A contract laboratory prepares samples in microplates and small capped vials. One technician spends most of a shift moving racks and pipetting. The laboratory needs a bench-top carousel microplate handler with a robotic arm. The technician loads racks from above and starts a method at a keypad or from a computer. The machine then moves plates between its store and fixed working places, takes or adds liquid in any well or vial, and rinses itself between samples.

It stands in a glazed cabinet, which supplies mains, air at 2 bar and a drain hose. Opening the cabinet door must cut power to the motors, and nothing may drop when that happens. The machine is wiped with 70% ethanol, and spills must drain away. Two people must be able to lift it.

| Need | Target or limit |
|---|---|
| Yearly volume | 60 |
| Works cost | 9,000 euros each; one-off tooling at most 10,000 euros in all |
| Plates and racks | standard footprint, 127.76 x 85.48 mm, up to 0.6 kg |
| Vials | 12 x 32 mm with septum caps; at least 20 in a rack |
| Store | at least 10 places, any one at the arm within 5 s |
| Fixed places served by the arm | at least 3 |
| Full 96-well access | on at least 2 fixed places |
| Capped vials | not lifted when the sampler withdraws |
| Liquid taken at once | at least 0.8 mL, in steps of 1 µL or finer |
| Liquid lines | 1.6 mm tube, 1/4-28 flat-bottom fittings |
| Bench space at rest | 1,150 x 900 mm, 800 mm high |
| Mass | 55 kg |
| Surroundings | 10 to 40 °C |

---

**What the machine has to carry**

A 0.6 kg rack weighs 5.9 N. I estimate the head with its drives and a held rack at 5 kg, with its centre of mass up to 200 mm from the tower axis. That puts 50 N x 0.2 m = 10 N m on the tower. Twelve full racks and their discs have an inertia of about 0.7 kg m².

**Where the plates lie and how the arm reaches them**

| Choice | Taken | Alternative | Why the alternative loses |
|---|---|---|---|
| Store | 12 radial pockets, disc 618 mm across | 10 pockets, about 560 mm | Saves 60 mm that the bench limit doesn't need, and leaves no spare place |
| Arm | Turning tower with a 120 mm radial slide | Two-link arm | Reaches nearer the column, but adds an elbow bearing that must carry the head's moment |
| Tools | Gripper and needle on one ram | Two arms | Doubles the tower, lift and cabling against the cost limit |
| Covers | Folded sheet | Moulded shells | A few large moulds would spend the tooling money |

The pockets sit at radius 235 mm, where 3.3 mm of metal remains between neighbouring corner reliefs. Carousel and tower axes are 403 mm apart. The needle works from radius 129 to 249 mm round the tower, and the carousel's own turn brings every rack hole into that band.

**One turntable, used twice**

Carousel and tower share the same axle, hub, bearings, motor and belt, so the shop makes 120 sets a year instead of two designs of 60. The bearing centres are 30 mm apart, so the head's 10 N m becomes 333 N on each, which is small for a 6006 bearing. The belt ratio is 120:16, or 7.5. A 0.55 N m motor gives 4.1 N m at the hub. At half of that, half a turn of the loaded carousel takes about 2 x √(3.14 / 2.9) = 2.1 s.

Leads pass up the tower's 18 mm axle bore, so a pin stops the swing at 344 degrees. Three 16 mm pillars carry the head. The column tube round them ends 0.5 mm below the cap's shoulder, so the head rests on the pillars.

**Gripping between full racks**

Two racks on one pinion move the jaws equally. The grip motor gives 0.25 N m / 6 mm / 2 = 21 N per jaw when stalled, and I set 15 N for work. With friction of 0.5 on silicone sleeves, two sides hold 15 N against 5.9 N. The racks' friction in the body has still to be taken off: the fingers push about 100 mm to one side of a 70 mm guide.

The pins reach 23 mm below the gripper body. When they hold a rack, the body passes 2 mm above 32 mm vials standing in the next rack. Lowering the pins from their top position to a plate in a fixed nest takes 144.5 mm, so the lift has 147 mm.

The lift runs on a screw with a 2 mm lead. It stays put without power if thread friction exceeds 2 / (π x 7) = 0.09.

**A thin needle through a septum**

A 1.6 mm tube with a 1 mm bore, 222 mm long and free at its tip, buckles at about 2.6 N. I therefore guide the tip in a sprung PEEK foot, which raises the limit to about 24 N. I expect piercing to need up to 15 N.

The same foot presses on the vial cap with 2.8 N, rising to 4.7 N at full travel, while the needle withdraws. The needle has its own 125 mm slide, so it can pass below the gripper's pins. A single vial can also be put in an air clamp, which at 2 bar pushes with 23 N less its return spring's force, still to be checked.

**One millilitre in a stroke**

A 6.5 mm glass bore and a 30 mm stroke give 33.2 mm² x 30 mm = 995 µL. With 200 motor steps to a turn, one step is 0.01 mm, or 0.33 µL. The valve is a PEEK cone in a PTFE body. A spring of about 16 N keeps it seated as it wears.

**Wet deck, dry mains**

Between samples the needle dips into a narrow, drained wash well, where the flush rises round it; carry-over is to be tested. Spills leave through 10 mm holes in the base, but land under the machine: a tray that leads them to the drain hose must be added. The power cover's front flange reaches down almost to the base plate and walls off the mains, and the supply stands on 18 mm spacers. The door loop ends at the controller board, where it feeds the coil of a relay. When the door opens, the relay's two contacts, wired in series and good for 8 A, cut the motors' supply, which gives 6.5 A.

**Sixty a year without moulds**

| Pieces | Material | Process and what it asks |
|---|---|---|
| Base plate, discs | aluminium 6061-T6; centre plate 5052-H32 | cut, drilled, tapped; clear edge distances |
| Covers, head shell | aluminium 5052-H32, 1.5 mm | laser, then bend or roll; holes clear of bends |
| Plinth, motor brackets | steel DC01 | laser and bend |
| Nests, ram, gripper body | aluminium 6061-T6 | milled; round inside corners |
| Hubs, pillars, cap | aluminium 6061-T6 | turned; both bearing seats in one chucking |
| Axles, pinions, jaws, tips | stainless 303 | turned, hobbed or milled |
| Needle, wash well, syringe cap | stainless 316 | turned |
| Vial rack, needle slider, clamp base | acetal | milled |
| Keypad case, keys, head trim | PA12 | powder printed; no mould |
| Window, clamp guard | PETG | milled from sheet |
| Syringe barrel | borosilicate glass | ground bore, bonded rather than pressed |

Motors with angle sensors, profile rails, bearings, belts, lead screws, fittings, air parts, power supply, relay, display and switches are bought. Keypad and USB socket are drawn; the software that starts a method isn't shown.

**Building it up**

1. Feet, axles, hubs, motors and belts go on the base plate.
2. Plinth, posts, controller, carousel housing and pump follow, then the deck cover with its keypad, the nests, the raised covers and the stations.
3. The discs go on the carousel hub; foot ring, pillars, column and cap go on the tower hub.
4. The ram is built on the bench with its rail, carriage, wrist and needle, then the carriage is screwed to the head's upright.
5. Head covers and gripper go on last.

**Check against the brief**

| Target | Verdict |
|---|---|
| 10 store places | Met: 12 |
| At the arm within 5 s | To be tested; about 2.1 s worked, before settling |
| 20 vials a rack | Met: 24 |
| Plate footprint | Met: nests 128.4 x 86.2 mm |
| 3 fixed places served | Met: 4, of which one is for light plates only |
| 96-well access on 2 places | Met on both front places; wells lie at radius 129.2 to 240.0 mm. The nearest is only 0.2 mm inside the needle's band, which a well about 7 mm wide allows |
| 0.6 kg load | To be tested; relies on sleeve friction |
| Vial not lifted | To be tested; 2.8 to 4.7 N on the cap. A septum that drags harder needs a stronger foot spring |
| 0.8 mL, 1 µL steps | Met by geometry: 0.995 mL, 0.33 µL; accuracy to be weighed |
| Tube and fittings | Met: 1.6 mm tube, 1/4-28 ports with flat floors |
| Bench space | Met: about 1,035 x 797 x 708 mm |
| 55 kg | About 49 kg estimated, 17 kg of it the base plate; to be weighed. Lifting by two isn't shown: about 24.5 kg each, and handles must be added |
| Motors off at the door, nothing drops | Not met; the relay cuts the motors, but a greased lift screw is near its friction limit, and without power the grip relies on friction in its motor's gear. Before release the lift screw needs a brake at its free upper end that grips when power goes. Even 50 N on the 2 mm lead turns the screw with only 16 N mm, but the brake's seat under the head's lid, a longer screw and the brake's cable have still to be worked out. The jaws need a closing spring that holds 0.6 kg unaided: over 5.9 N at each jaw, yet little enough for the motor's 21 N to open. Its room in the gripper has still to be found. The model has neither brake nor spring; both are then to be tested |
| Ethanol, spills, 10 to 40 °C | Spills not met until the tray under the base is added; the rest is to be tested. Ethanol can craze acrylic, so the window and the clamp's guard are PETG, which scratches more easily |
| Cost at 60 a year | Not costed. The shared turntable, folded covers and printed nylon serve it; no piece needs a mould. Parts and hours must be priced against 9,000 euros, and fixtures against 10,000, before release |

**Weak spots that remain**

- Each rear twin place gives the needle 82 of 96 wells, and the long nest's rear pocket gives 66. The rest lie too near the column, so the plate must be moved.
- The long nest is loaded by hand. The rear right place is gripped 15 mm off centre, to clear the waste cup.
- Vial caps may add less than 2 mm of height, which the laboratory has yet to confirm; taller ones need longer finger pins. Flat plates need a side without a rack, and carry no lids.
- The gripper racks' 0.08 mm play lets the finger pins drop by up to 1.4 mm.
- The needle motor is limited to 45 N mm, which a greased screw turns into about 65 N, so a hard collision can still bow the needle. The limit must come down to about 45 x 24 / 65 = 17 N mm, and piercing be tried at that. The needle's open end may also cut cores from septa; if tests show any, it needs a closed point with a side hole.
- With the arm fully out, a held plate can pass the right-hand edge by about 95 mm and the keypad's front by about 60 mm. The cabinet must leave that room; the laboratory has still to be asked.

design.py (build123d, millimetres) builds the pieces and their assembly, and ends with product, the parts list, where each made piece names the folder of its shop programs. Part 1 of 4:

FILE: design.py
import math
from functools import cache

from build123d import *


UP, DOWN, EAST, WEST, NORTH, SOUTH = (0, 0, 1), (0, 0, -1), (1, 0, 0), (-1, 0, 0), (0, 1, 0), (0, -1, 0)
LOW, CUT = (Align.CENTER, Align.CENTER, Align.MIN), Mode.SUBTRACT
CLEAR = {2: 2.4, 3: 3.4, 4: 4.5, 5: 5.5, 6: 6.6}  # clearance holes; a tapped hole has the screw's size
TIGHT = 0.02  # seats for pins and bearings are so much under size
PITCH = {2: 0.4, 3: 0.5, 4: 0.7, 5: 0.8, 6: 1, 6.35: 25.4 / 28, 10: 1, 30: 1.5}


def grid(dx, dy, x=0, y=0):
    return [(x + i * dx, y + j * dy) for i in (-1, 1) for j in (-1, 1)]


def ring(r, count, start=0):
    return [(r * math.cos(a), r * math.sin(a)) for a in (math.radians(start + 360 * k / count) for k in range(count))]


def rectangle(x0, x1, y0, y1):
    return [(x0, y0), (x1, y0), (x1, y1), (x0, y1)]


def level(z, places, x=0, y=0):
    return [(x + u, y + v, z) for u, v in places]


# Base and covers
FOOT_H, BASE_T, SHEET, SHORT_POST, TALL_POST = 25, 10, 1.5, 60, 100
BASE = FOOT_H + BASE_T
DECK, HIGH, BAND_TOP = BASE + SHORT_POST + SHEET, BASE + TALL_POST + SHEET, 44
SKIRT, STEP = HIGH - BAND_TOP - 0.5, 45  # flanges of the raised covers: outside, and toward the deck
LEFT, RIGHT, FRONT, REAR, NOSE, DIAGONAL = -306, 718, -236, 440, -314, 442
DECK_X, BAY_X, SIDE_X, CORNER_X = 312, 497, 598, 204
SIDE_SEAM, BAY_Y, POWER_Y, BOX_Y, PLINTH_X = -105, 85, 315, 320, -127
LEFT_EDGE = [(PLINTH_X, DIAGONAL + PLINTH_X), (LEFT, DIAGONAL + LEFT), (LEFT, -DIAGONAL - LEFT), (-DIAGONAL - FRONT, FRONT)]
FEET = [(217, -210), (685, -190), (685, 270), (-95, 410), (-220, -170), (300, 20)]
BAND_Z = FOOT_H + BASE_T / 2
EDGE_SCREWS = {SOUTH: [(x, FRONT, BAND_Z) for x in (213, 293)], EAST: [(RIGHT, y, BAND_Z) for y in (-215, 100, 420)],
               WEST: [(LEFT, y, BAND_Z) for y in (-100, 100)], NORTH: [(x, REAR, BAND_Z) for x in (520, 700)]}
HOUSING_POSTS = [(-200, -200), (150, -210), (-260, 100), (-100, 290), (210, 290), (270, -60)]
CORNER_POSTS, FRONT_POSTS = [(240, -218), (298, -158)], [(616, -216), (611, -149), (705, -118)]
MIDDLE_POSTS, REAR_POSTS = [(611, -72), (705, -72), (611, 70)], [(697, 119), (646, 116), (695, 299), (515, 299)]
POWER_POSTS = [(513, 378)]
DECK_POSTS = [(584, -213)]
COVER_POSTS = CORNER_POSTS + FRONT_POSTS + MIDDLE_POSTS + REAR_POSTS + POWER_POSTS
WASH_PORT, FRONT_PORT, MIDDLE_PORT, HOSE_HOLE, CUP = (282, -183), (617, -127), (639, 50), (706, -90), (277, 204)
CUP_D, CUP_SPIGOT, CUP_H, PORT_D, WASH_D = 63, 50, 53, 22, 16
WASH_L, WASH_FLOOR, WASH_CUP, WASH_DRAIN = 50, 6, (3, 34), 4  # length, floor of the mouth, bore and depth of the cup, radius of the overflow's drain
DRAINS, DRAIN_D = [FRONT_PORT, MIDDLE_PORT, (465, -95), (403, 110), (0, -90), (550, 295), (650, 295), (515, 345)], 10  # spills leave the base by these

# Carousel and nests. SBS nest: 128.4 x 86.2; SBS plate: 127.76 x 85.48
NEST_L, NEST_W, LEAD_IN, RELIEF_D, PLATE_L, PLATE_W = 128.4, 86.2, 0.8, 5, 127.76, 85.48
RELIEFS = grid(NEST_L / 2 - 1.3, NEST_W / 2 - 1.3)
DISC_R, BACKING_T, DISC_T, POCKETS, POCKET_R, NOTCH_D, CENTRE_D, CENTRE_T, MARK_R = 309, 4, 6, 12, 235, 14, 204, 2, 91
DISC_SCREWS, MARK, MARK_DEPTH, PICK_ANGLE = ring(150, 6, 15) + ring(286, 6, 45), 11, 0.4, 4.5
BRAKE_PADS, BRAKE_PAD = ring(90, 3, 30), (20, 4)  # felt under the disc damps its ringing
RACK_H, RACK_L, RACK_W, VIAL_HOLE, VIAL_DEPTH, VIAL_PITCH, FLANGE_H = 35, 124, 82, 12.3, 22, 19.3, 7.62  # vial 12x32
TOWER_X, NEST_T, NEST_DEPTH = 403, 13, 3
TWIN_NESTS, TWIN_SIZE, TWIN_PITCH, TWIN_SCREWS = [(TOWER_X, -178), (TOWER_X, 158)], (182, 135), 90, grid(55, 50)
LONG_NEST, LONG_SIZE, LONG_PITCH, LONG_SCREWS = (543, -64), (94, 268), 132.5, grid(29, 92)
PLATE_T, PLATE_Y, PLATE_SCREWS = 10, (-110, 90), [(i * 82, y) for i in (-1, 1) for y in (-90, -68, 46, 66)]
SOCKET_X, SOCKET_Y, TUBE_D, TUBE_H, HUB_HOLE = 62, -95, 23, 54, 117
HATCH = (TOWER_X, -170, 94, 104)  # under the front nest, to the swing's motor and belt
NEST_POSTS = [(x + u, y + v) for x, y in TWIN_NESTS for u, v in TWIN_SCREWS] + [(LONG_NEST[0] + u, LONG_NEST[1] + v) for u, v in LONG_SCREWS]
PLATE_POSTS = [(TOWER_X + x, y) for x, y in PLATE_SCREWS]

# One belt drive each for carousel and tower, heights from the base
BORE, BEARING_D, BEARING_W, BEARING_Z, HUB_TOP, HUB_D, SPIGOT_D = 30, 55, 13, (18, 48), 65, 80, 62
AXLE_SCREWS, HUB_SCREWS, AXLE_FLANGE, CABLE_NOTCH, SEAT_R = ring(27, 3), ring(48, 3, 90), 6, (16, 15), (BEARING_D - TIGHT) / 2
AXLE = [(9, 0), (35, 0), (35, AXLE_FLANGE), (18.5, AXLE_FLANGE), (18.5, BEARING_Z[0]), (BORE / 2, BEARING_Z[0]), (BORE / 2, 58), (13.8, 58), (13.8, 61),
        (BORE / 2, 61), (BORE / 2, 69), (14, 70), (9, 70)]
PULLEY_TOP, BELT_SPAN, BIG_PULLEY, SMALL_PULLEY, PULLEY_W, BELT_W = 51, 139.7, 113.8, 14.5, 12.7, 9  # HTD 3M, 120 and 16 teeth
HUB = [(BEARING_D / 2 + 0.5, BEARING_Z[0]), (HUB_D / 2 - 0.5, BEARING_Z[0]), (HUB_D / 2 - 0.02, BEARING_Z[0] + 0.5), (HUB_D / 2 - 0.02, PULLEY_TOP), (56, PULLEY_TOP),
       (56, HUB_TOP), (SPIGOT_D / 2, HUB_TOP), (SPIGOT_D / 2, HUB_TOP + 2.5), (SPIGOT_D / 2 - 0.5, HUB_TOP + 3), (BEARING_D / 2 + 0.5, HUB_TOP + 3), (SEAT_R, HUB_TOP + 2.5),
       (SEAT_R, BEARING_Z[1]), (24.5, BEARING_Z[1]), (24.5, BEARING_Z[0] + BEARING_W), (SEAT_R, BEARING_Z[0] + BEARING_W), (SEAT_R, BEARING_Z[0] + 0.5)]
SPACER = rectangle(BORE / 2 + 0.1, 18.5, 0, BEARING_Z[1] - BEARING_Z[0] - BEARING_W - 0.02)  # so much shorter than the hub's web, which sets the preload
MOTOR_WINDOW = (54, 46)
BRACKET_H, BRACKET_T, BRACKET_SCREWS = 35, 2, [(BELT_SPAN, -40), (BELT_SPAN, 40)]
FLAG_Z, FLAG_IN, STOP_R, SENSOR_H, SENSOR_SCREWS = 22.5, 8, 49, 18, [(64, -5), (64, 5)]
HEAD_ANGLE, WRIST_ANGLE, STOP_ANGLE = -72, -32, 45  # no nest or station lies in the sector that the swing's stop takes
SWING_STOP = (TOWER_X + ring(STOP_R, 1, STOP_ANGLE)[0][0], ring(STOP_R, 1, STOP_ANGLE)[0][1])
WORLD, TOWER = Location(), Pos(TOWER_X, 0)
HEAD = TOWER * Rot(0, 0, HEAD_ANGLE)  # x points outward from the tower
DRIVES, HUBS = [Pos(0, 0, BASE) * Rot(0, 0, 90), TOWER * Pos(0, 0, BASE) * Rot(0, 0, -90)], [Pos(0, 0, BASE), HEAD * Pos(0, 0, BASE)]
TABLE = BASE + HUB_TOP
NEMA17, NEMA14, GEARED, LONG_GEARED = (42.3, 54, 31, 3, 22), (35, 40, 26, 3, 22), (22, 26, 16, 2, 14), (22, 56, 16, 2, 14)  # side, length with the angle sensor, screw pitch, screw, pilot

# Column and head
COLUMN_D, COLUMN_WALL, RING_FLOOR, RING_BORE, PILLAR_L, PILLAR_D, PILLAR_TAP, CAP_T, CAP_SPIGOT, COLUMN_PLAY = 154, 3, 15, 50, 208, 16, 16, 17, 8, 0.5
FOOT_RING = [(SPIGOT_D / 2 + 0.1, 0), (56, 0), (56, 7.5), (89, 7.5), (89, 11), (79, 21), (COLUMN_D / 2 + COLUMN_PLAY, 21), (COLUMN_D / 2 + COLUMN_PLAY, RING_FLOOR),
             (RING_BORE / 2, RING_FLOOR), (RING_BORE / 2, 4), (SPIGOT_D / 2 + 0.1, 4)]
PILLAR = [(0, -26), (2.3, -26), (3, -25.3), (3, -2), (2.3, -2), (2.3, 0), (PILLAR_D / 2, 0), (PILLAR_D / 2, PILLAR_L), (0, PILLAR_L)]
SPIGOT_R = COLUMN_D / 2 - COLUMN_WALL - COLUMN_PLAY
CAP = [(0, 0), (SPIGOT_R, 0), (SPIGOT_R, CAP_SPIGOT), (COLUMN_D / 2, CAP_SPIGOT), (COLUMN_D / 2, CAP_T), (0, CAP_T)]
CAP_Z, COLUMN_L = TABLE + RING_FLOOR + PILLAR_L, PILLAR_L + CAP_SPIGOT - 0.5
CAP_SLOT, CAP_SLOT_Z, MOTOR_SCREW_Z = (20, 49, 61.5), CAP_SPIGOT - 0.2, 4  # from x, between y: the cover and trim run in here when the head draws back
REAR_SCREWS = (150, 210)  # the angles of the column's and the shell's screws
REACH, LIFT, NEEDLE, LEAD = (-27, 93), 147, 125, 2  # strokes, and the lead of the screws
RAIL15, RAIL12 = (180, 15, 10, 40, 16, 32, 58.8, 25), (200, 12, 8, 25, 13, 27, 45.4, 20)  # length, width, height, pitch; carriage: height, width, length, screw pitch
FLOOR, FLOOR_T = CAP_Z + CAP_T + RAIL15[4], 6
REACH_RAIL_X, REACH_CARRIAGE_X, REACH_MOTOR, BUSH, BUSH_HOLE, BUSH_L, SHELL_NOTCH = 12.5, 46, (38, 34), (48, -38.5), 18, 39, (36, 16)
BUSH_D = BUSH_HOLE + 0.05
REACH_GEAR, GRIP_GEAR, BACKLASH = (1, 18), (0.5, 24), 0.08  # module, teeth; in modules
REACH_PINION = [(2.5, 0), (7, 0), (7, 11), (10, 11), (10, 19), (2.5, 19)]
GRIP_PINION = [(2, 0), (5, 0), (5, 6), (6.5, 6), (6.5, 12), (2, 12)]
CLIP_GROOVE, CLIP_SLOT = 11.5, 1.1  # DIN 471, shaft 12
CABLE_BUSH = [(8, 0), (8.7, 0), (BUSH_D / 2, 1), (BUSH_D / 2, BUSH_L), (8, BUSH_L), (7.5, BUSH_L - 0.5), (7.5, 0.5)]  # the leads' plugs pass its bore
REACH_RACK_Y, REACH_RACK_W, REACH_RACK_H = REACH_MOTOR[1] - REACH_GEAR[0] * REACH_GEAR[1] / 2, 9, 14  # its back runs 1 clear of the carriage
REACH_RACK_SCREWS = [(x, REACH_RACK_Y - 4.7) for x in (-50, 35)]
HEAD_ROOT, HEAD_TIP, HEAD_CORNER, COVER_ROOT, SHELL_ANGLE, SHELL_Z, HEAD_TOP = (47, 61), (176, 32), 4.5, 51, 48, 341, 708  # top
FLANK_LEAN, SHELL_SCREW_Z = math.atan2(HEAD_ROOT[1] - HEAD_TIP[1], HEAD_TIP[0] - HEAD_ROOT[0]), (FLOOR + FLOOR_T / 2, HEAD_TOP - 5)
TRIM_Z, TRIM_X, TRIM_RISE = 333.5, (68, 168), 22
COVER_SCREWS, WINDOW_W, WINDOW_Z, WINDOW_TRAVEL = [(106, -38), (106, 38)], 45, (381, 511), 100
PANE_X, PANE_T, PANE_H, PANE_SCREWS, GRIP_SCREW = 172.3, 2, 139, [(-12, 27), (12, 27)], (0, 8)
PANE_Z, GRIP_T = WINDOW_Z[0] - 4, 6.5
PANE_PADS, PANE_PAD, PAD_SEAT = [(side * 23.4, 120) for side in (-1, 1)], (3.5, 15, 2), -1.5  # they press the pane on the cover, so that it stays where it is left
RAM_X, RAM_W, RAM_FOOT, WRIST_H, RAM_SLOT, RAM_STOP = (114, 162), 40, 308, 28, 28, (130, FLOOR - 3.5)
UPRIGHT_X, UPRIGHT_H, UPRIGHT_W, PLATE_5 = (88, RAM_X[0] - RAIL12[4]), 56, 44, 5
UPRIGHT_SCREWS, CARRIAGE_Z, LIFT_RAIL_Z = [(sum(UPRIGHT_X) / 2, y) for y in (-16, 16)], 386, 462
LIFT_X, SCREW_X, NEEDLE_X, SLIDER_Z, SLIDER_H, SLIDER_BACK, SLIDER_PLAY = 62, 137.5, 156, 535, 22, 122, 0.15
LIFT_FACE, RAM_Z, RAM_CAP_SCREWS = FLOOR + FLOOR_T + UPRIGHT_H, RAM_FOOT + WRIST_H + PLATE_5, [(118, -16), (118, 16)]
RAM_TOP = LIFT_FACE + PLATE_5 + LIFT
RAM_H = RAM_TOP - RAM_Z
RAM_FRONT_SCREWS, APRON_SCREWS, BLOCK_SCREW = grid(17, 67, 0, 147), [(-17, 30), (17, 30)], (-9, -21)  # y, and z from the ram's lower end
RAM_FOOT_SCREWS, NUT_SCREWS = [(119.5, -12), (119.5, 12)], [(-8, 0), (8, 0)]
RAM_CORNER, RAM_POCKETS = 6.5, [(SLIDER_BACK + 3.5, -10, RAM_H + 10), (SLIDER_BACK, SLIDER_Z - NEEDLE - RAM_Z, SLIDER_Z + SLIDER_H - RAM_Z)]  # the deeper run stops the slider
FINGER_GAP = (145, 42, 68)  # from x, between z: behind the window the ram is open for two fingers on the needle's sleeve
CAP_CLIP, LID_CLIP, CLIP_RING = (98, -12), (20, -48), (0, -13, 7.5)  # they hold the leads' loop away from the lift screw
PORT_THREAD, PORT_DEPTH, SYRINGE_PORT = 6.35, 6.5, 8.5  # 1/4-28 flat-floor port; the deeper one carries the syringe

# The needle runs in a sleeve, whose sprung foot guides its tip and keeps a vial down
FOOT_Z, FOOT_TRAVEL, SHOE_T, STEM_D, FOOT_BUSH_L, COLLAR_L, GUIDE_D, GUIDE_BORE, GUIDE_PLAY = RAM_FOOT - 5, 34, 2, 6, 14, 4, 10, 9, 0.05
NEEDLE_TIP, NEEDLE_D, NEEDLE_BORE, NEEDLE_POINT = FOOT_Z + 1.5, 1.6, 1, 2
NEEDLE_L, GUIDE_Z, FITTING_END = SLIDER_Z + PORT_DEPTH - NEEDLE_TIP, FOOT_Z + SHOE_T + FOOT_TRAVEL, SLIDER_Z + PORT_DEPTH - 15
GUIDE_L, FOOT_L = FITTING_END + 6.5 - GUIDE_Z, SHOE_T + FOOT_TRAVEL + FOOT_BUSH_L + COLLAR_L
STEM_R, FOOT_GUIDE_R = (STEM_D - GUIDE_PLAY) / 2, (NEEDLE_D + GUIDE_PLAY) / 2
NEEDLE_FOOT = [(FOOT_GUIDE_R, 0), (4.9, 0), (4.9, SHOE_T), (STEM_R, SHOE_T), (STEM_R, FOOT_L - 0.5), (STEM_R - 0.3, FOOT_L), (1.75, FOOT_L), (1.75, 13), (FOOT_GUIDE_R, 12.45)]
FOOT_BUSH, FOOT_COLLAR = rectangle(STEM_D / 2, GUIDE_BORE / 2, 0, FOOT_BUSH_L), rectangle(STEM_D / 2 - 0.05, GUIDE_BORE / 2 - 0.2, 0, COLLAR_L)
FOOT_SPRING = (0.6, 7.6, 60, 220, FITTING_END - FOOT_Z - FOOT_L)  # wire, outside, coils, free and fitted length: 3 N, and 5 N pressed in

# Wrist: heights from the ram's foot; a pin in the gripper's lid meets two pins under the block
WRIST_X, WRIST_RANGE, WRIST_GAP, WRIST_LIP, WRIST_BEARING, WRIST_SET, SPINDLE_TOP = 137, (-23, 232), 6, 2, (12, 24, 6), 21, WRIST_H - 1.5
WRIST, WRIST_SCREWS, WRIST_STOP_R, PIPETTING = HEAD * Pos(WRIST_X, 0, RAM_FOOT), ring(9.5, 3, 90), 22, -WRIST_ANGLE  # the needle passes the gripper within 24 degrees of that angle
LIMIT_ANGLE = 180 - (WRIST_RANGE[1] - WRIST_RANGE[0]) / 2 - 2 * math.degrees(math.asin(2.5 / WRIST_STOP_R))
WRIST_LIMITS = [ring(WRIST_STOP_R, 1, side * LIMIT_ANGLE)[0] for side in (1, -1)]
WRIST_CLIP, SPINDLE_AT = WRIST_LIP + 2 * WRIST_BEARING[2], WRIST * Rot(0, 0, 180)
SPINDLE = [(0, -WRIST_GAP), (13, -WRIST_GAP), (13, -0.5), (7.5, -0.5), (7.5, WRIST_LIP), (6, WRIST_LIP), (6, WRIST_CLIP), (CLIP_GROOVE / 2, WRIST_CLIP),
           (CLIP_GROOVE / 2, WRIST_CLIP + CLIP_SLOT), (6, WRIST_CLIP + CLIP_SLOT), (6, SPINDLE_TOP - 0.5), (5.5, SPINDLE_TOP), (2.025, SPINDLE_TOP), (2.025, 13), (0, 13)]

# Gripper: x along its racks, from the middle of the held plate; y toward its body
WRIST_AT, BODY_Y, BODY_L, BODY_W, BODY_H = (-45, 100), 130, 100, 34, 14
HAND = WRIST * Rot(0, 0, WRIST_ANGLE) * Pos(-WRIST_AT[0], -WRIST_AT[1], -WRIST_GAP - PLATE_5)
WRIST_STOP = Vector(WRIST_AT) + Vector(*ring(WRIST_STOP_R, 1, 180 - WRIST_ANGLE - sum(WRIST_RANGE) / 2)[0])
FINGER_X, FINGER_Z, GRIP_RANGE, JAW_Y, JAW_NOSE, JAW_TOPS, JAW_W, RACK_SIDE, RACK_TAIL = 66, -10, (-4, 6), 80, 100, (4.5, -0.5), 20, 8, -18
GRIP_PITCH_R = GRIP_GEAR[0] * GRIP_GEAR[1] / 2
RACK_Y, RACK_SLOT, PINION_ROOM = GRIP_PITCH_R - GRIP_GEAR[0] + RACK_SIDE / 2, RACK_SIDE + 0.08, 14.5
RACK_Z = -(RACK_SIDE + RACK_SLOT) / 2
BODY_SCREWS, JAW_SCREWS, ROD_SCREWS, RACK_STOP = [(-38, BODY_Y), (38, BODY_Y)], (-5, 5), (JAW_Y + 6, JAW_Y + 15), 32
ROD_Y, ROD_L, TIP_END, TIP_SCREW, NEAR_PINS, FAR_PINS, PIN_L, SLEEVE_D = 14, 90, 24, 19, (-4, 4), (0,), 32, 4.5  # silicone sleeves give the pins their hold

# Dispenser: x and y from the syringe's axis
BOX_X, BOX_TOP, BOX_HEM, TRAY_TOP, PLINTH_TOP, BOX_SCREW_Z = (95, BAY_X - 1), 276, 120, 135, 131, 125
PLINTH_FRONT, PLINTH_BACK = (-85, 54, 131, 292, 460), (-15, 131, 460)
TRAY_AT, TRAY_SIZE, TRAY_WALL, TRAY_FLOOR, TRAY_CORNER = ((PLINTH_X + BOX_X[0]) / 2, (BOX_Y + REAR) / 2), (216, 114, 11), 2.5, 3.5, 10
TRAY_PEGS = [(-80, 0), (80, 0)]  # screw heads that locate the tray
PUMP_AT, SHELF_T, FRAME_X, FRAME_Y, FRAME_TOP = (190, 313), 8, (-26, 36), (-1, 19), 268
PUMP, SHELF_POSTS, FRAME_SCREWS, FRAME_Z = Pos(*PUMP_AT), [(-30, 22), (-30, 59), (40, 45)], [(-11, 14.5), (28, 14.5)], HIGH + SHELF_T
FACE_SCREWS = [(-17, FRAME_Z + 7), (27, FRAME_TOP - 6)]
VALVE_Z, VALVE_D, VALVE_T, ROTOR_D, PASSAGE, PORT_ANGLES, VALVE_SCREWS = 240, 30, 16, 8, 1.5, (50, 130), (-10.5, 10.5)
# The plug is a cone that a spring keeps in its seat
VALVE_TURN, TAPER, ROTOR_STEP, VALVE_STOP_Z, ROTOR_FLOOR, ROTOR_PIN, VALVE_SHAFT = 90 + PORT_ANGLES[0], 1 / 8, 21.6, 23.5, 11, (2.55, 19.3), 9.5
CONE = [(ROTOR_D / 2 + (z - VALVE_T / 2) * TAPER, z) for z in (4, 12)]
VALVE = [(0, 0), (VALVE_D / 2 - 1, 0), (VALVE_D / 2, 1), (VALVE_D / 2, VALVE_T), (5, VALVE_T), (5, CONE[1][1]), *CONE[::-1], (CONE[0][0], 3), (0, 3)]
ROTOR_SKEW, TUBE_WAY, SLEEVE_HOLE = (180 - VALVE_TURN) / 2, (-7, FRAME_Y[1], VALVE_Z + 22), 5.5
ROTOR = [(0, CONE[0][1]), *CONE, (CONE[1][0], VALVE_T + 0.8), (6.5, VALVE_T + 0.8), (6.5, 25), (2.15, 25), (2.15, ROTOR_FLOOR), (0, ROTOR_FLOOR)]
VALVE_SPRING = (0.6, 4, 5, 9.2, VALVE_T / 2 + FRAME_Y[1] - VALVE_SHAFT - ROTOR_FLOOR)  # wire, outside, coils, free and fitted length: 16 N, or 6 bar on the cone
BARREL_D, BARREL_BORE, BARREL_L, BARREL_TOP, STROKE, DRAWN = 10, 6.5, 35, 221, 30, 10  # 1 mL in the stroke
SEAL_ROOM = (9.1, 0.8)  # an O-ring 7 x 1 seals on the barrel's end, and keeps the liquid from the bond
SYRINGE_CAP = [(BARREL_D / 2 + 0.05, -8), (6.5, -8), (6.5, 2), (2.5, 2), (2.5, 4), (PORT_THREAD / 2, 4), (PORT_THREAD / 2, 10), (2.5, 10.7), (2.5, 4 + SYRINGE_PORT),
               (PASSAGE / 2, 4 + SYRINGE_PORT), (PASSAGE / 2, 0), (SEAL_ROOM[0] / 2, 0), (SEAL_ROOM[0] / 2, -SEAL_ROOM[1]), (BARREL_D / 2 + 0.05, -SEAL_ROOM[1])]
BARREL_MOUTH = [(BARREL_BORE / 2 + 0.35, 0), (BARREL_BORE / 2, 1)]  # leads the piston's ring in
PISTON_R, PISTON_L, PISTON_TAP, RING_ROOT, RING_Z = BARREL_BORE / 2 - 0.05, 11, 8, 4.85, (-3.1, -1.8)  # groove for an O-ring 4.5 x 1
PISTON = [(0, -PISTON_L), (PISTON_R, -PISTON_L), (PISTON_R, RING_Z[0]), (RING_ROOT / 2, RING_Z[0]), (RING_ROOT / 2, RING_Z[1]), (PISTON_R, RING_Z[1]), (PISTON_R, -0.4), (2.8, 0), (0, 0)]
GUIDE_Y, PUMP_SCREW_Y, PUMP_CARRIAGE_H, ARM_T, ARM_W, ARM_FILLET, ARM_SLOT = 26.5, 45, 24, 7, 10, 3.5, 12
FRAME_RIM, FRAME_WINDOW = 5, (5, 50, 44, 60, 4.5)  # x, z, width, height, radius
PUMP_CARRIAGE_Z = FRAME_Z + STROKE - DRAWN
BOARD_AT, BOARD_SIZE, BOARD_T, BOARD_POST, BOARD_HOLES = (370, 380), (222, 100), 1.6, 10, grid(106, 45) + [(11, -45), (0, 45)]
MOTORS = ("carousel", "swing", "reach", "lift", "needle", "grip", "pump", "valve", "wrist")
PLUGS = {**{name: (-88 + 22 * k, -42) for k, name in enumerate(MOTORS)}, **{f"{name} angle": (-101 + 12 * k, -3) for k, name in enumerate(MOTORS)}, "supply": (104, 20), "keypad": (-16, 42),
         "carousel home": (14, 42), "swing home": (28, 42), "air": (42, 42), "interlock": (72, 42), "computer": (-33, 18)}
SUPPLY_AT, SUPPLY_SCREWS, SUPPLY_POST, INLET_AT, EARTH, AIR_VALVE_AT = (615, 372), grid(58.5, 38.5), 18, (668, REAR, 110), (706, 325), (640, 215)
CABLE_WAY, CLINCH_HOLE, SUPPLY_SINK = 30, 4.2, 0.4
AIR_VALVE_SCREWS, AIR_INLET, WASTE_OUTLET, COVER_EARTH = [(-10, 0), (10, 0)], (RIGHT, 250, 80), (RIGHT, -183, 58), (704, REAR, 80)
SOCKETS = [((330, REAR - SHEET, 90), 20), ((440, REAR - SHEET, 90), 12)]  # place and thread: USB, and the loop of door switch and emergency stop

# Mains switch, from the rocker's pivot: for each pole a sprung plunger clicks over the middle of a contact blade
ROCKER_AT, ROCKER_TILT, ROCKER_L, ROCKER_W, ROCKER_Z, ROCKER_PIN = (0, 14, 2), 9, 17, 12.8, (-2.5, 3.5), (1, 16)
POLES, STEM_W, STEM_L, SPRING_SEAT, WELL_W = [(0, -3.5), (0, 3.5)], 4.8, 10.5, 1.5, 13
ROCKER_SPRING = (0.35, 2.9, 10, 11, 8)  # wire, outside, coils, free and fitted length
NOSE_R, NOSE_DEPTH, BLADE_L, BLADE_W, BLADE_T, BLADE_TILT = 1.5, 12, 10, 4, 0.6, 15
BLADE_CREST = (NOSE_R + NOSE_DEPTH * math.cos(math.radians(ROCKER_TILT + BLADE_TILT))) / math.cos(math.radians(BLADE_TILT))
PLUNGER_BACK, ROCKER_LEDGE = SPRING_SEAT - ROCKER_SPRING[4], (Rot(0, ROCKER_TILT, 0) * Pos(ROCKER_L / 2, 0, ROCKER_Z[0])).position.Z

# Stations
STATION, LID_PIVOT, LID_ARM, LID_ANGLE, LID_D, LID_T, STATION_T, LID_SWING = (586, 160), (545, 160), 56, -12, 60, 2.5, 12, 22
LID = Pos(*LID_PIVOT, HIGH + STATION_T) * Rot(0, 0, LID_ANGLE)
PEG_GAP = LID_D / 2 + 3.5
PEGS = [tuple((LID * Rot(0, 0, swing) * Pos(LID_ARM, 0) * Rot(0, 0, side) * Pos(PEG_GAP, 0)).position)[:2] for swing, side in ((0, -14), (LID_SWING, 100))]
CLAMP_AT, CLAMP_BASE_T, CLAMP_BLOCK, CLAMP_H, CLAMP_WELL, CLAMP_STROKE = (644, -58), 5, (-6, 26), 24, 15, 5
CLAMP, CLAMP_SCREWS, CYLINDER_SCREWS, GUARD_SCREW = Pos(*CLAMP_AT, HIGH), [(-10, 19), (10, 19)], [(-8, 4), (8, 20)], (11.5, 21)
EYE_T, GUARD_T, CYLINDER_L, STATION_WELL = 3, 5, 22, (LID_ARM - 4, -21)
CLAMP_Z = CLAMP_BASE_T + EYE_T

# Keypad: x across, y up its slope from the top edge
SLOPE, CASE_W, CASE_TOP, CASE_FRONT, CASE_Z, CASE_WALL, PANEL_T, PCB_DEPTH = 24, 182, (-246, 102), -350, 42, 3, 4, 10
KEYPAD = Pos(TOWER_X, *CASE_TOP) * Rot(SLOPE, 0, 0)
SMALL_KEYS = [(-68, -37), (-68, -51), (-68, -65), (68, -39), (61, -53), (75, -53), (68, -67)]
LARGE_KEYS, SMALL_KEY, LARGE_KEY, KEY_TRAVEL = [(x, -87) for x in (-27, -9, 9, 27)], 9.5, 14, 0.25
LAMPS, DISPLAY_Y, PANEL_SCREWS = [(-54, -42 - 6.5 * k) for k in range(4)], -55, [(-50, -29), (50, -29), (-54, -82), (54, -82)]
KEY_FOOT, KEY_PLAY = PANEL_T + 1.6, 0.9
KEY_SOCKET = (3.45, 2.6)  # tight on the 3.5 plunger of a 6 x 6 tact switch
KEY_BOARD = [(-80, -33), (-80, -73), (-60, -91), (-40, -95), (40, -95), (60, -91), (80, -73), (80, -33), (54, -24), (-54, -24)]
CASE_SCREWS, CASE_CABLE, KEYPAD_PLUG = [(-75, 70), (75, 70)], (30, 62), (30, -30)


# Features. A point is the mouth of a hole, and way points out of it.
def spots(frame, points, way=UP):
    return [frame * Plane(p, z_dir=way).location for p in points]


def plan(frames, places):
    return [tuple((frame * Pos(*p)).position)[:2] for frame in frames for p in places]


def block(x0, x1, y0, y1, z0, z1, mode=Mode.ADD):
    with Locations((x0, y0, z0)):
        Box(x1 - x0, y1 - y0, z1 - z0, align=Align.MIN, mode=mode)


def studs(points, d, height, way=UP, mode=Mode.ADD):
    with Locations(*spots(WORLD, points, way)):
        Cylinder(d / 2, height, align=LOW, mode=mode)


def holes(points, d, depth, way=UP):
    studs(points, d, depth, -Vector(way), CUT)


def drilled(point, d, depth, way):
    holes([point], d, depth, way)
    with Locations(*spots(WORLD, [Vector(point) - Vector(way) * depth], -Vector(way))):
        Cone(d / 2, 0, 0.3 * d, align=LOW, mode=CUT)


def countersinks(points, screw, depth, way=UP, below=0):
    holes(points, CLEAR[screw], depth, way)
    with Locations(*spots(WORLD, points, -Vector(way))):
        Cone(1.12 * screw + below + 0.05, 0.05, 1.12 * screw + below, align=LOW, mode=CUT)


def motor_seat(motor, x, y, z, depth, way=UP):
    holes([(x, y, z)], motor[4] + 0.2, depth, way)
    countersinks(level(z, grid(motor[2] / 2, motor[2] / 2, x, y)), motor[3], depth, way)


def turned(profile):
    with BuildPart() as part:
        with BuildSketch(Plane.XZ):
            Polygon(*profile, align=None)
        revolve(axis=Axis.Z)
    return part.part


def plate(outline, thickness, radius=3):
    with BuildPart() as part:
        with BuildSketch() as face:
            Polygon(*outline, align=None)
            fillet(face.vertices(), radius)
        extrude(amount=thickness, dir=UP)
    return part.part


def pan(outline, drops, t=SHEET):
    """Sheet with its outer face on z = 0 and a flange of that drop folded down from each edge; the outline runs anticlockwise."""
    corners = [Vector(p) for p in outline]
    along = [(b - a).normalized() for a, b in zip(corners, corners[1:] + corners[:1])]
    inset = [2 * t * bool(drop) for drop in drops]
    flat = [p + (along[k] * inset[k - 1] - along[k - 1] * inset[k]) / along[k - 1].cross(along[k]).Z for k, p in enumerate(corners)]
    lap = [(t * math.tan(math.radians(along[k - 1].get_angle(along[k])) / 2) - 0.15) * bool(drops[k - 1] and drops[k]) for k in range(len(drops))]
    with BuildPart() as part:
        with BuildSketch():
            Polygon(*flat, align=None)
        extrude(amount=t, dir=DOWN)
        for k, drop in enumerate(drops):
            if drop:
                nxt = (k + 1) % len(drops)
                edge, length = Plane(flat[k], x_dir=along[k].cross(Vector(UP)), z_dir=-along[k]), (flat[nxt] - flat[k]).length
                with BuildSketch(edge):
                    with BuildLine():
                        RadiusArc((0, 0), (2 * t, -2 * t), 2 * t)
                        Polyline((2 * t, -2 * t), (2 * t, -drop), (t, -drop), (t, -2 * t))
                        RadiusArc((t, -2 * t), (0, -t), -t)
                        Line((0, -t), (0, 0))
                    make_face()
                extrude(amount=length, dir=along[k])
                with Locations(edge):
                    block(t, 2 * t, -drop, -2 * t - 0.5, -length - lap[nxt], lap[k])
    return part.part


def strip(path, width, t=SHEET, radius=None):
    """A strip on edge, bent along its middle line."""
    with BuildPart() as part:
        with BuildSketch():
            with BuildLine() as middle:
                FilletPolyline(*path, radius=radius or 1.5 * t)
            trace(middle.line, line_width=t)
        extrude(amount=width, dir=UP)
    return part.part


def nest_pocket(depth):
    """An SBS nest below z = 0, with relieved corners and a lead-in."""
    with BuildPart() as room:
        for z, grow in ((-LEAD_IN, 0), (0, LEAD_IN)):
            with BuildSketch(Plane.XY.offset(z)):
                RectangleRounded(NEST_L + 2 * grow, NEST_W + 2 * grow, 1 + grow)
        loft()
        with BuildSketch():
            Rectangle(NEST_L, NEST_W)
            with Locations(*RELIEFS):
                Circle(RELIEF_D / 2)
        extrude(amount=-depth)
    return room.part


def pinion(profile, gear):
    """Involute teeth on the top of a turned blank, one tooth along x; a set screw in the hub."""
    (module, teeth), base = gear, gear[0] * gear[1] / 2 * math.cos(math.radians(20))
    involute = lambda r: math.sqrt(max(r * r / base ** 2 - 1, 0)) - math.acos(min(base / r, 1))
    half = lambda r: (math.pi / 2 - BACKLASH) / teeth + involute(module * teeth / 2) - involute(r)
    radii = [module * (teeth / 2 + h) for h in (-1.25, -0.6, -0.2, 0.2, 0.6, 1, 1.3)]
    flanks = [(r, math.pi / teeth + side * (half(r) - math.pi / teeth)) for side, rs in ((1, radii[::-1]), (-1, radii)) for r in rs]
    with BuildPart() as part:
        add(turned(profile))
        with BuildSketch(Plane.XY.offset(profile[2][1])):
            with PolarLocations(0, teeth):
                Polygon(*[(r * math.cos(a), r * math.sin(a)) for r, a in flanks], align=None)
        extrude(amount=profile[-1][1], dir=UP, mode=CUT)
        holes([(profile[1][0], 0, profile[2][1] - 3)], 3, profile[1][0], EAST)
    return part.part


def rack(x0, x1, width, height, module, gaps):
    """A bar along x with its pitch line on y = 0, teeth toward +y and a gap at x = 0."""
    half = lambda y: module * (math.pi / 4 + BACKLASH / 2) + y * math.tan(math.radians(20))
    with BuildPart() as part:
        block(x0, x1, module - width, module, 0, height)
        with BuildSketch():
            with Locations(*[(k * math.pi * module, 0) for k in gaps]):
                Polygon(*[(side * half(y * module), y * module) for side, y in ((-1, -1.25), (1, -1.25), (1, 1.1), (-1, 1.1))], align=None)
        extrude(amount=height, mode=CUT)
    return part.part


# Base and covers
def make_base_plate():
    drive_holes = plan(DRIVES, BRACKET_SCREWS) + plan([PUMP], SHELF_POSTS) + [EARTH]
    with BuildPart() as part:
        with BuildSketch() as face:
            Polygon(*LEFT_EDGE, (RIGHT, FRONT), (RIGHT, REAR), (PLINTH_X, REAR), align=None)
            offset(amount=-SHEET, kind=Kind.INTERSECTION)
            fillet(face.vertices(), 5)
            with Locations(*[Pos(0, 0, -BASE) * d * Pos(BELT_SPAN, 0) for d in DRIVES]):
                RectangleRounded(*MOTOR_WINDOW, 5, mode=CUT)
        extrude(amount=-BASE_T)
        holes(level(0, DRAINS), DRAIN_D, BASE_T)
        holes(level(0, HOUSING_POSTS + DECK_POSTS + NEST_POSTS + PLATE_POSTS + COVER_POSTS + PEGS + drive_holes), 4, BASE_T)
        holes(level(0, FEET + plan(DRIVES, AXLE_SCREWS)), 5, BASE_T)
        holes(level(0, plan(HUBS, SENSOR_SCREWS)) + level(0, BOARD_HOLES, *BOARD_AT) + level(0, AIR_VALVE_SCREWS, *AIR_VALVE_AT), 3, BASE_T)
        countersinks(level(-BASE_T, SUPPLY_SCREWS, *SUPPLY_AT), 3, BASE_T, DOWN, SUPPLY_SINK)
        holes(level(0, [SWING_STOP]), 8 - TIGHT, BASE_T)
        for way, points in EDGE_SCREWS.items():
            holes([Vector(p) - Vector(way) * SHEET - Vector(0, 0, BASE) for p in points], 3, 10, way)
    return part.part


def band(path, *ways):
    with BuildPart() as part:
        add(strip(path, BAND_TOP - FOOT_H))
        for way in ways:
            holes([Vector(p) - Vector(0, 0, FOOT_H) for p in EDGE_SCREWS[way]], CLEAR[3], SHEET, way)
    return part.part


def make_front_band():
    x, y = RIGHT - SHEET / 2, FRONT + SHEET / 2
    return band([(CORNER_X + 1, y), (x, y), (x, REAR - 2)], SOUTH, EAST)


def make_left_band():
    x, reach = LEFT + SHEET / 2, DIAGONAL - SHEET / math.sqrt(2)
    return band([(PLINTH_X - 3, reach + PLINTH_X - 3), (x, reach + x), (x, -reach - x), (-reach - FRONT, FRONT)], WEST)


def cover(outline, drops, posts, ports=(), port_d=PORT_D):
    with BuildPart() as part:
        add(pan(outline, drops))
        holes(level(0, posts), CLEAR[4], SHEET)
        if ports:
            holes(level(0, ports), port_d, SHEET)
    return part.part


def make_carousel_housing():
    deep, shallow, x, y = DECK - 31, DECK - BAND_TOP - 0.5, DIAGONAL + NOSE, BOX_Y - 1.5
    outline = [(-x, NOSE), (x, NOSE), (CORNER_X - 2, CORNER_X - 2 - DIAGONAL), (CORNER_X - 6, CORNER_X + 2 - DIAGONAL), (DECK_X - 1, DECK_X + 7 - DIAGONAL),
               (DECK_X - 1, y), (y - DIAGONAL, y), *LEFT_EDGE[1:3]]
    with BuildPart() as part:
        add(cover(outline, [deep, deep, 0, 0, 0, 0, shallow, shallow, deep], HOUSING_POSTS, [(0, 0)], HUB_HOLE))
        holes(level(0, [CUP]), CUP_SPIGOT + 0.6, SHEET)
        with Locations(Pos(*LEFT_EDGE[3]) * Rot(0, 0, 135)):  # the skirt steps up over the band
            block(-1, 150, -5, 5, -deep, -shallow, CUT)
    return part.part


def make_corner_cover():
    return cover([(CORNER_X, FRONT), (DECK_X - 1, FRONT), (DECK_X - 1, -127)], [SKIRT, HIGH - DECK - 0.5, 0], CORNER_POSTS, [WASH_PORT], WASH_D + 0.4)


def make_deck_cover():
    outline = [(DECK_X, FRONT), (SIDE_X - 1, FRONT), (SIDE_X - 1, BAY_Y - 1), (BAY_X - 1, BAY_Y - 1), (BAY_X - 1, BOX_Y - 0.5), (DECK_X, BOX_Y - 0.5)]
    with BuildPart() as part:
        add(cover(outline, [DECK - BAND_TOP - 0.5, 0, 0, 0, 0, 0], DECK_POSTS + NEST_POSTS + PLATE_POSTS, [(TOWER_X, 0)], HUB_HOLE))
        with BuildSketch(), Locations(HATCH[:2]):
            RectangleRounded(*HATCH[2:], 10)
        extrude(amount=-SHEET, mode=CUT)
        holes([(TOWER_X + SOCKET_X, SOCKET_Y, 0)], 20, SHEET)
        holes([(TOWER_X + x, FRONT, z - DECK) for x, z in CASE_SCREWS], CLEAR[3], SHEET, SOUTH)
        holes([(TOWER_X + CASE_CABLE[0], FRONT, CASE_CABLE[1] - DECK)], 16, SHEET, SOUTH)
    return part.part


def make_front_cover():
    with BuildPart() as part:
        add(cover(rectangle(SIDE_X, RIGHT, FRONT, SIDE_SEAM), [SKIRT, SKIRT, 0, STEP], FRONT_POSTS, [FRONT_PORT]))
        holes([Vector(WASTE_OUTLET) - Vector(0, 0, HIGH)], 10.5, SHEET, EAST)
    return part.part


def make_middle_cover():
    with BuildPart() as part:
        add(cover(rectangle(SIDE_X, RIGHT, SIDE_SEAM + 0.5, BAY_Y - 0.5), [0, SKIRT, 0, STEP], MIDDLE_POSTS + plan([CLAMP], CLAMP_SCREWS), [MIDDLE_PORT]))
        holes(level(0, [HOSE_HOLE]), 8, SHEET)
    return part.part


def make_rear_cover():
    with BuildPart() as part:
        add(cover(rectangle(BAY_X, RIGHT, BAY_Y, POWER_Y), [STEP, SKIRT, 0, STEP], REAR_POSTS + PEGS))
        holes([Vector(AIR_INLET) - Vector(0, 0, HIGH)], 10.5, SHEET, EAST)
    return part.part


def make_power_cover():  # its front flange walls the mains off from the wet deck
    with BuildPart() as part:
        add(cover(rectangle(BAY_X, RIGHT, POWER_Y + 0.5, REAR), [HIGH - BASE - 0.5, SKIRT, HIGH - FOOT_H, STEP], POWER_POSTS))
        holes([(x, y, z - HIGH) for x, y, z in EDGE_SCREWS[NORTH]], CLEAR[3], SHEET, NORTH)
        holes([Vector(COVER_EARTH) - Vector(0, 0, HIGH)], CLEAR[4], SHEET, NORTH)
        with BuildSketch(Plane.XZ.offset(-REAR)):  # mains inlet and vents
            with Locations((INLET_AT[0], INLET_AT[2] - HIGH)):
                RectangleRounded(47.5, 27.5, 1)
            with Locations((590, -50)), GridLocations(10, 0, 8, 1):
                SlotOverall(60, 4, rotation=90)
        extrude(amount=SHEET, mode=CUT)
    return part.part


# Carousel and deck
def disc(thickness, screw_d):
    with BuildPart() as part:
        with BuildSketch():
            Circle(DISC_R)
            Circle(SPIGOT_D / 2 + 0.15, mode=CUT)
            with PolarLocations(DISC_R + 3, POCKETS):
                Circle(NOTCH_D / 2, mode=CUT)
        extrude(amount=thickness)
        holes(level(thickness, HUB_SCREWS), CLEAR[6], thickness)
        holes(level(thickness, DISC_SCREWS), screw_d, thickness)
    return part.part


def make_backing_disc():
    return disc(BACKING_T, 4)


def make_pocket_disc():
    pocket = nest_pocket(DISC_T)
    with BuildPart() as part:
        add(disc(DISC_T, CLEAR[4]))
        with Locations((0, 0, DISC_T)), PolarLocations(POCKET_R, POCKETS):
            add(pocket, mode=CUT)
    return part.part


def make_centre_plate():
    with BuildPart() as part:
        Cylinder(CENTRE_D / 2, CENTRE_T, align=LOW)
        holes(level(CENTRE_T, HUB_SCREWS), CLEAR[6], CENTRE_T)
        with BuildSketch(Plane.XY.offset(CENTRE_T)):  # position marks
            with PolarLocations(MARK_R, POCKETS):
                RectangleRounded(MARK, MARK, 2)
        extrude(amount=-MARK_DEPTH, mode=CUT)
    return part.part


def make_vial_rack():
    with BuildPart() as part:
        add(plate(rectangle(-PLATE_L / 2, PLATE_L / 2, -PLATE_W / 2, PLATE_W / 2), FLANGE_H))
        add(plate(rectangle(-RACK_L / 2, RACK_L / 2, -RACK_W / 2, RACK_W / 2), RACK_H))
        with Locations((0, 0, RACK_H)), GridLocations(VIAL_PITCH, VIAL_PITCH, 6, 4):
            CounterSinkHole(VIAL_HOLE / 2, VIAL_HOLE / 2 + 0.7, VIAL_DEPTH, 90)
    return part.part


def nest(size, pockets, screws):
    pocket = nest_pocket(NEST_DEPTH).rotate(Axis.Z, 90)
    with BuildPart() as part:
        add(plate(rectangle(-size[0] / 2, size[0] / 2, -size[1] / 2, size[1] / 2), NEST_T, 1))
        with Locations(*level(NEST_T, pockets)):
            add(pocket, mode=CUT)
        countersinks(level(NEST_T - NEST_DEPTH, screws), 4, NEST_T)
    return part.part


def make_twin_nest():
    return nest(TWIN_SIZE, [(-TWIN_PITCH / 2, 0), (TWIN_PITCH / 2, 0)], TWIN_SCREWS)


def make_long_nest():
    return nest(LONG_SIZE, [(0, -LONG_PITCH / 2), (0, LONG_PITCH / 2)], LONG_SCREWS)


def make_tower_plate():
    with BuildPart() as part:
        add(plate(rectangle(-TWIN_SIZE[0] / 2, TWIN_SIZE[0] / 2, *PLATE_Y), PLATE_T, 1))
        holes([(0, 0, PLATE_T)], HUB_HOLE, PLATE_T)
        holes([(side * SOCKET_X, SOCKET_Y, PLATE_T) for side in (-1, 1)], TUBE_D + 0.6, PLATE_T)
        countersinks(level(PLATE_T, PLATE_SCREWS), 4, PLATE_T)
    return part.part


WASTE_CUP = [(0, -10), (CUP_SPIGOT / 2 - 1, -10), (CUP_SPIGOT / 2, -9), (CUP_SPIGOT / 2, 0), (CUP_D / 2 - 3, 0), (CUP_D / 2, 6), (CUP_D / 2, CUP_H), (CUP_D / 2 - 2.5, CUP_H),
             (CUP_D / 2 - 2.5, 8), (CUP_SPIGOT / 2 - 3, 2), (CUP_SPIGOT / 2 - 3, -7), (0, -7)]
WASH_TUBE = [(0, 0), (TUBE_D / 2 - 1, 0), (TUBE_D / 2, 1), (TUBE_D / 2, TUBE_H), (9.5, TUBE_H), (9.5, 3), (0, 3)]
WASH_WELL = [(0, -WASH_L), (WASH_D / 2, -WASH_L), (WASH_D / 2, 0), (10.5, 0), (10.5, 1), (7.5, 1), (6.5, 0), (6.5, -WASH_FLOOR), (3.25, -WASH_FLOOR), (3.25, -WASH_FLOOR - 3),
             (WASH_CUP[0] / 2, -WASH_FLOOR - 3), (WASH_CUP[0] / 2, -WASH_FLOOR - WASH_CUP[1]), (0, -WASH_FLOOR - WASH_CUP[1])]


def make_waste_cup():
    return turned(WASTE_CUP)


def make_wash_tube():  # holds rinse liquid for the operator; the needle is rinsed in the wash well
    return turned(WASH_TUBE)


def make_wash_well():  # the flush rises round the needle in the narrow cup, and spills under the foot into the drain
    with BuildPart() as part:
        add(turned(WASH_WELL))
        holes([(WASH_DRAIN, 0, -WASH_FLOOR)], 3.7, WASH_L)
        holes([(WASH_DRAIN, 0, -WASH_L)], 5, 7, DOWN)
    return part.part


# Belt drives
def make_axle():
    with BuildPart() as part:
        add(turned(AXLE))
        holes(level(AXLE_FLANGE, AXLE_SCREWS), CLEAR[5], AXLE_FLANGE)
        block(-40, 0, -CABLE_NOTCH[0] / 2, CABLE_NOTCH[0] / 2, 0, CABLE_NOTCH[1], CUT)  # the leads and their plugs enter the bore here
    return part.part


def make_bearing_spacer():
    return turned(SPACER)


def make_hub():
    with BuildPart() as part:
        add(turned(HUB))
        holes(level(HUB_TOP, HUB_SCREWS), 6, HUB_TOP - PULLEY_TOP)
        drilled((HUB_D / 2, 0, FLAG_Z), 6 - TIGHT, FLAG_IN + 0.5, EAST)
    return part.part


def make_motor_bracket():
    low, top = BRACKET_T / 2, BRACKET_H + BRACKET_T / 2
    hat = strip([(-49, low), (-27, low), (-27, top), (27, top), (27, low), (49, low)], 46, BRACKET_T)
    with BuildPart() as part:
        add(Plane.YZ.offset(-23) * hat)
        holes([(0, 0, top + low)], NEMA17[4] + 0.3, BRACKET_T)
        holes(level(top + low, grid(NEMA17[2] / 2, NEMA17[2] / 2)), CLEAR[3], BRACKET_T)
        with BuildSketch():  # slots to tension the belt
            with Locations(*[(0, y) for _, y in BRACKET_SCREWS]):
                SlotCenterToCenter(10, CLEAR[4])
        extrude(amount=BRACKET_T, mode=CUT)
    return part.part


# Tower
def make_foot_ring():
    with BuildPart() as part:
        add(turned(FOOT_RING))
        holes(level(RING_FLOOR, HUB_SCREWS), CLEAR[6], RING_FLOOR)
    return part.part


def make_pillar():
    with BuildPart() as part:
        add(turned(PILLAR))
        holes([(0, 0, PILLAR_L)], 5, PILLAR_TAP)
        holes([(PILLAR_D / 2, 0, 30)], 4.2, PILLAR_D, EAST)  # for a tommy bar
    return part.part


def make_column():
    with BuildPart() as part:
        Cylinder(COLUMN_D / 2, COLUMN_L, align=LOW)
        Hole(COLUMN_D / 2 - COLUMN_WALL)
        for point, way in shell_screws(PILLAR_L + CAP_SPIGOT / 2):  # set screws lock it on the cap
            holes([point], 4, 2 * COLUMN_WALL, way)
    return part.part

def make_column_cap():
    with BuildPart() as part:
        add(turned(CAP))
        countersinks(level(CAP_T, HUB_SCREWS), 5, CAP_T)
        holes(level(CAP_T, [REACH_MOTOR]), NEMA14[4] + 0.2, CAP_T)
        for d, floor in ((CLEAR[3], 0), (6.5, MOTOR_SCREW_Z)):
            holes(level(CAP_T, grid(NEMA14[2] / 2, NEMA14[2] / 2, *REACH_MOTOR)), d, CAP_T - floor)
        holes(level(CAP_T, grid(RAIL15[7] / 2, RAIL15[7] / 2, REACH_CARRIAGE_X)), CLEAR[3], CAP_T)
        holes(level(CAP_T, [BUSH]), BUSH_HOLE, CAP_T)
        with BuildSketch(Plane.XY.offset(CAP_SLOT_Z)):
            with Locations(*[(CAP_SLOT[0] + 25, side * sum(CAP_SLOT[1:]) / 2) for side in (-1, 1)]):
                RectangleRounded(50, CAP_SLOT[2] - CAP_SLOT[1], 4.5)
        extrude(amount=CAP_T, mode=CUT)
    return part.part


def make_cable_bush():  # of steel, as it is also the stop of the reach
    return turned(CABLE_BUSH)


def make_reach_pinion():
    return pinion(REACH_PINION, REACH_GEAR)


REACH_GAPS, GRIP_GAPS = range(-31, 11), range(-9, 10)


def make_reach_rack():
    with BuildPart() as part:
        add(rack(-101, 35, REACH_RACK_W, REACH_RACK_H, REACH_GEAR[0], REACH_GAPS))
        holes(level(REACH_RACK_H, REACH_RACK_SCREWS, -REACH_MOTOR[0], -REACH_RACK_Y), 3, REACH_RACK_H)
    return part.part


def flank(x, inset=0):
    """Half the head's width there."""
    return HEAD_ROOT[1] - (x - HEAD_ROOT[0]) * math.tan(FLANK_LEAN) - inset / math.cos(FLANK_LEAN)


def wedge(root, inset):
    tip = HEAD_TIP[0] - inset
    return [(root, -flank(root, inset)), (tip, -flank(tip, inset)), (tip, flank(tip, inset)), (root, flank(root, inset))]


def head_outline(inset, root=53):
    with BuildSketch() as face:
        Polygon(*wedge(root, inset), align=None)
        fillet(face.vertices().group_by(Axis.X)[-1], max(HEAD_CORNER - inset, 1))
    return face.sketch


def shell_screws(z):
    """Each as its point on the outside, and its way out."""
    return [((x, y, z), Vector(x, y).normalized()) for angle in REAR_SCREWS for x, y in ring(COLUMN_D / 2, 1, angle)]


def flank_screws(z):
    return [((x, side * flank(x), z), Vector(math.sin(FLANK_LEAN), side * math.cos(FLANK_LEAN))) for side in (-1, 1) for x in (80, 150)]


def head_plate(screws):
    with BuildPart() as part:
        with BuildSketch():
            with Locations((-0.4, 0)):  # the shell is screwed against its back
                Circle(COLUMN_D / 2 - SHEET - 0.4)
            add(head_outline(SHEET))
        extrude(amount=FLOOR_T)
        for point, way in screws:
            holes([Vector(point) - way * SHEET], 3, 9, way)
    return part.part


def rail_holes(rail, middle):
    count = int((rail[0] - 10) // rail[3]) + 1
    return [middle + (k - (count - 1) / 2) * rail[3] for k in range(count)]


REACH_RAIL_SCREWS = [(x, 0) for x in rail_holes(RAIL15, REACH_RAIL_X)]
LIFT_RAIL_SCREWS = [rail_holes(RAIL12, LIFT_RAIL_Z)[k] for k in (0, 2, 5, 7)]


def make_head_floor():
    with BuildPart() as part:
        add(head_plate(shell_screws(FLOOR_T / 2)))
        with BuildSketch():
            Polygon((200, 60), (135, 60), (135, 21), (104, 21), (104, -21), (135, -21), (135, -60), (200, -60), align=None)
            with Locations((BUSH[0] - sum(REACH) / 2, BUSH[1])):
                SlotOverall(REACH[1] - REACH[0] + BUSH_D, BUSH_D + 0.6)
        extrude(amount=FLOOR_T, dir=UP, mode=CUT)
        holes(level(FLOOR_T, HUB_SCREWS), 12.5, FLOOR_T)  # the cap's screws pass here
        holes(level(FLOOR_T, REACH_RAIL_SCREWS + COVER_SCREWS), 3, FLOOR_T)
        holes(level(FLOOR_T, REACH_RACK_SCREWS), CLEAR[3], FLOOR_T)
        countersinks(level(0, UPRIGHT_SCREWS), 4, FLOOR_T, DOWN)
    return part.part


def make_upright():
    with BuildPart() as part:
        block(*UPRIGHT_X, -UPRIGHT_W / 2, UPRIGHT_W / 2, 0, UPRIGHT_H)
        holes(level(UPRIGHT_H, UPRIGHT_SCREWS), 4, 15)
        holes(level(0, UPRIGHT_SCREWS), 4, 15, DOWN)
        holes([(UPRIGHT_X[0], y, z) for y, z in grid(RAIL12[7] / 2, RAIL12[7] / 2, 0, CARRIAGE_Z - FLOOR - FLOOR_T)], CLEAR[3], 13, WEST)
    return part.part


def make_lift_plate():
    with BuildPart() as part:
        add(plate(rectangle(LIFT_X - 20, UPRIGHT_X[1], -UPRIGHT_W / 2, UPRIGHT_W / 2), PLATE_5))
        motor_seat(NEMA14, LIFT_X, 0, PLATE_5, PLATE_5)
        countersinks(level(PLATE_5, UPRIGHT_SCREWS), 4, PLATE_5)
    return part.part
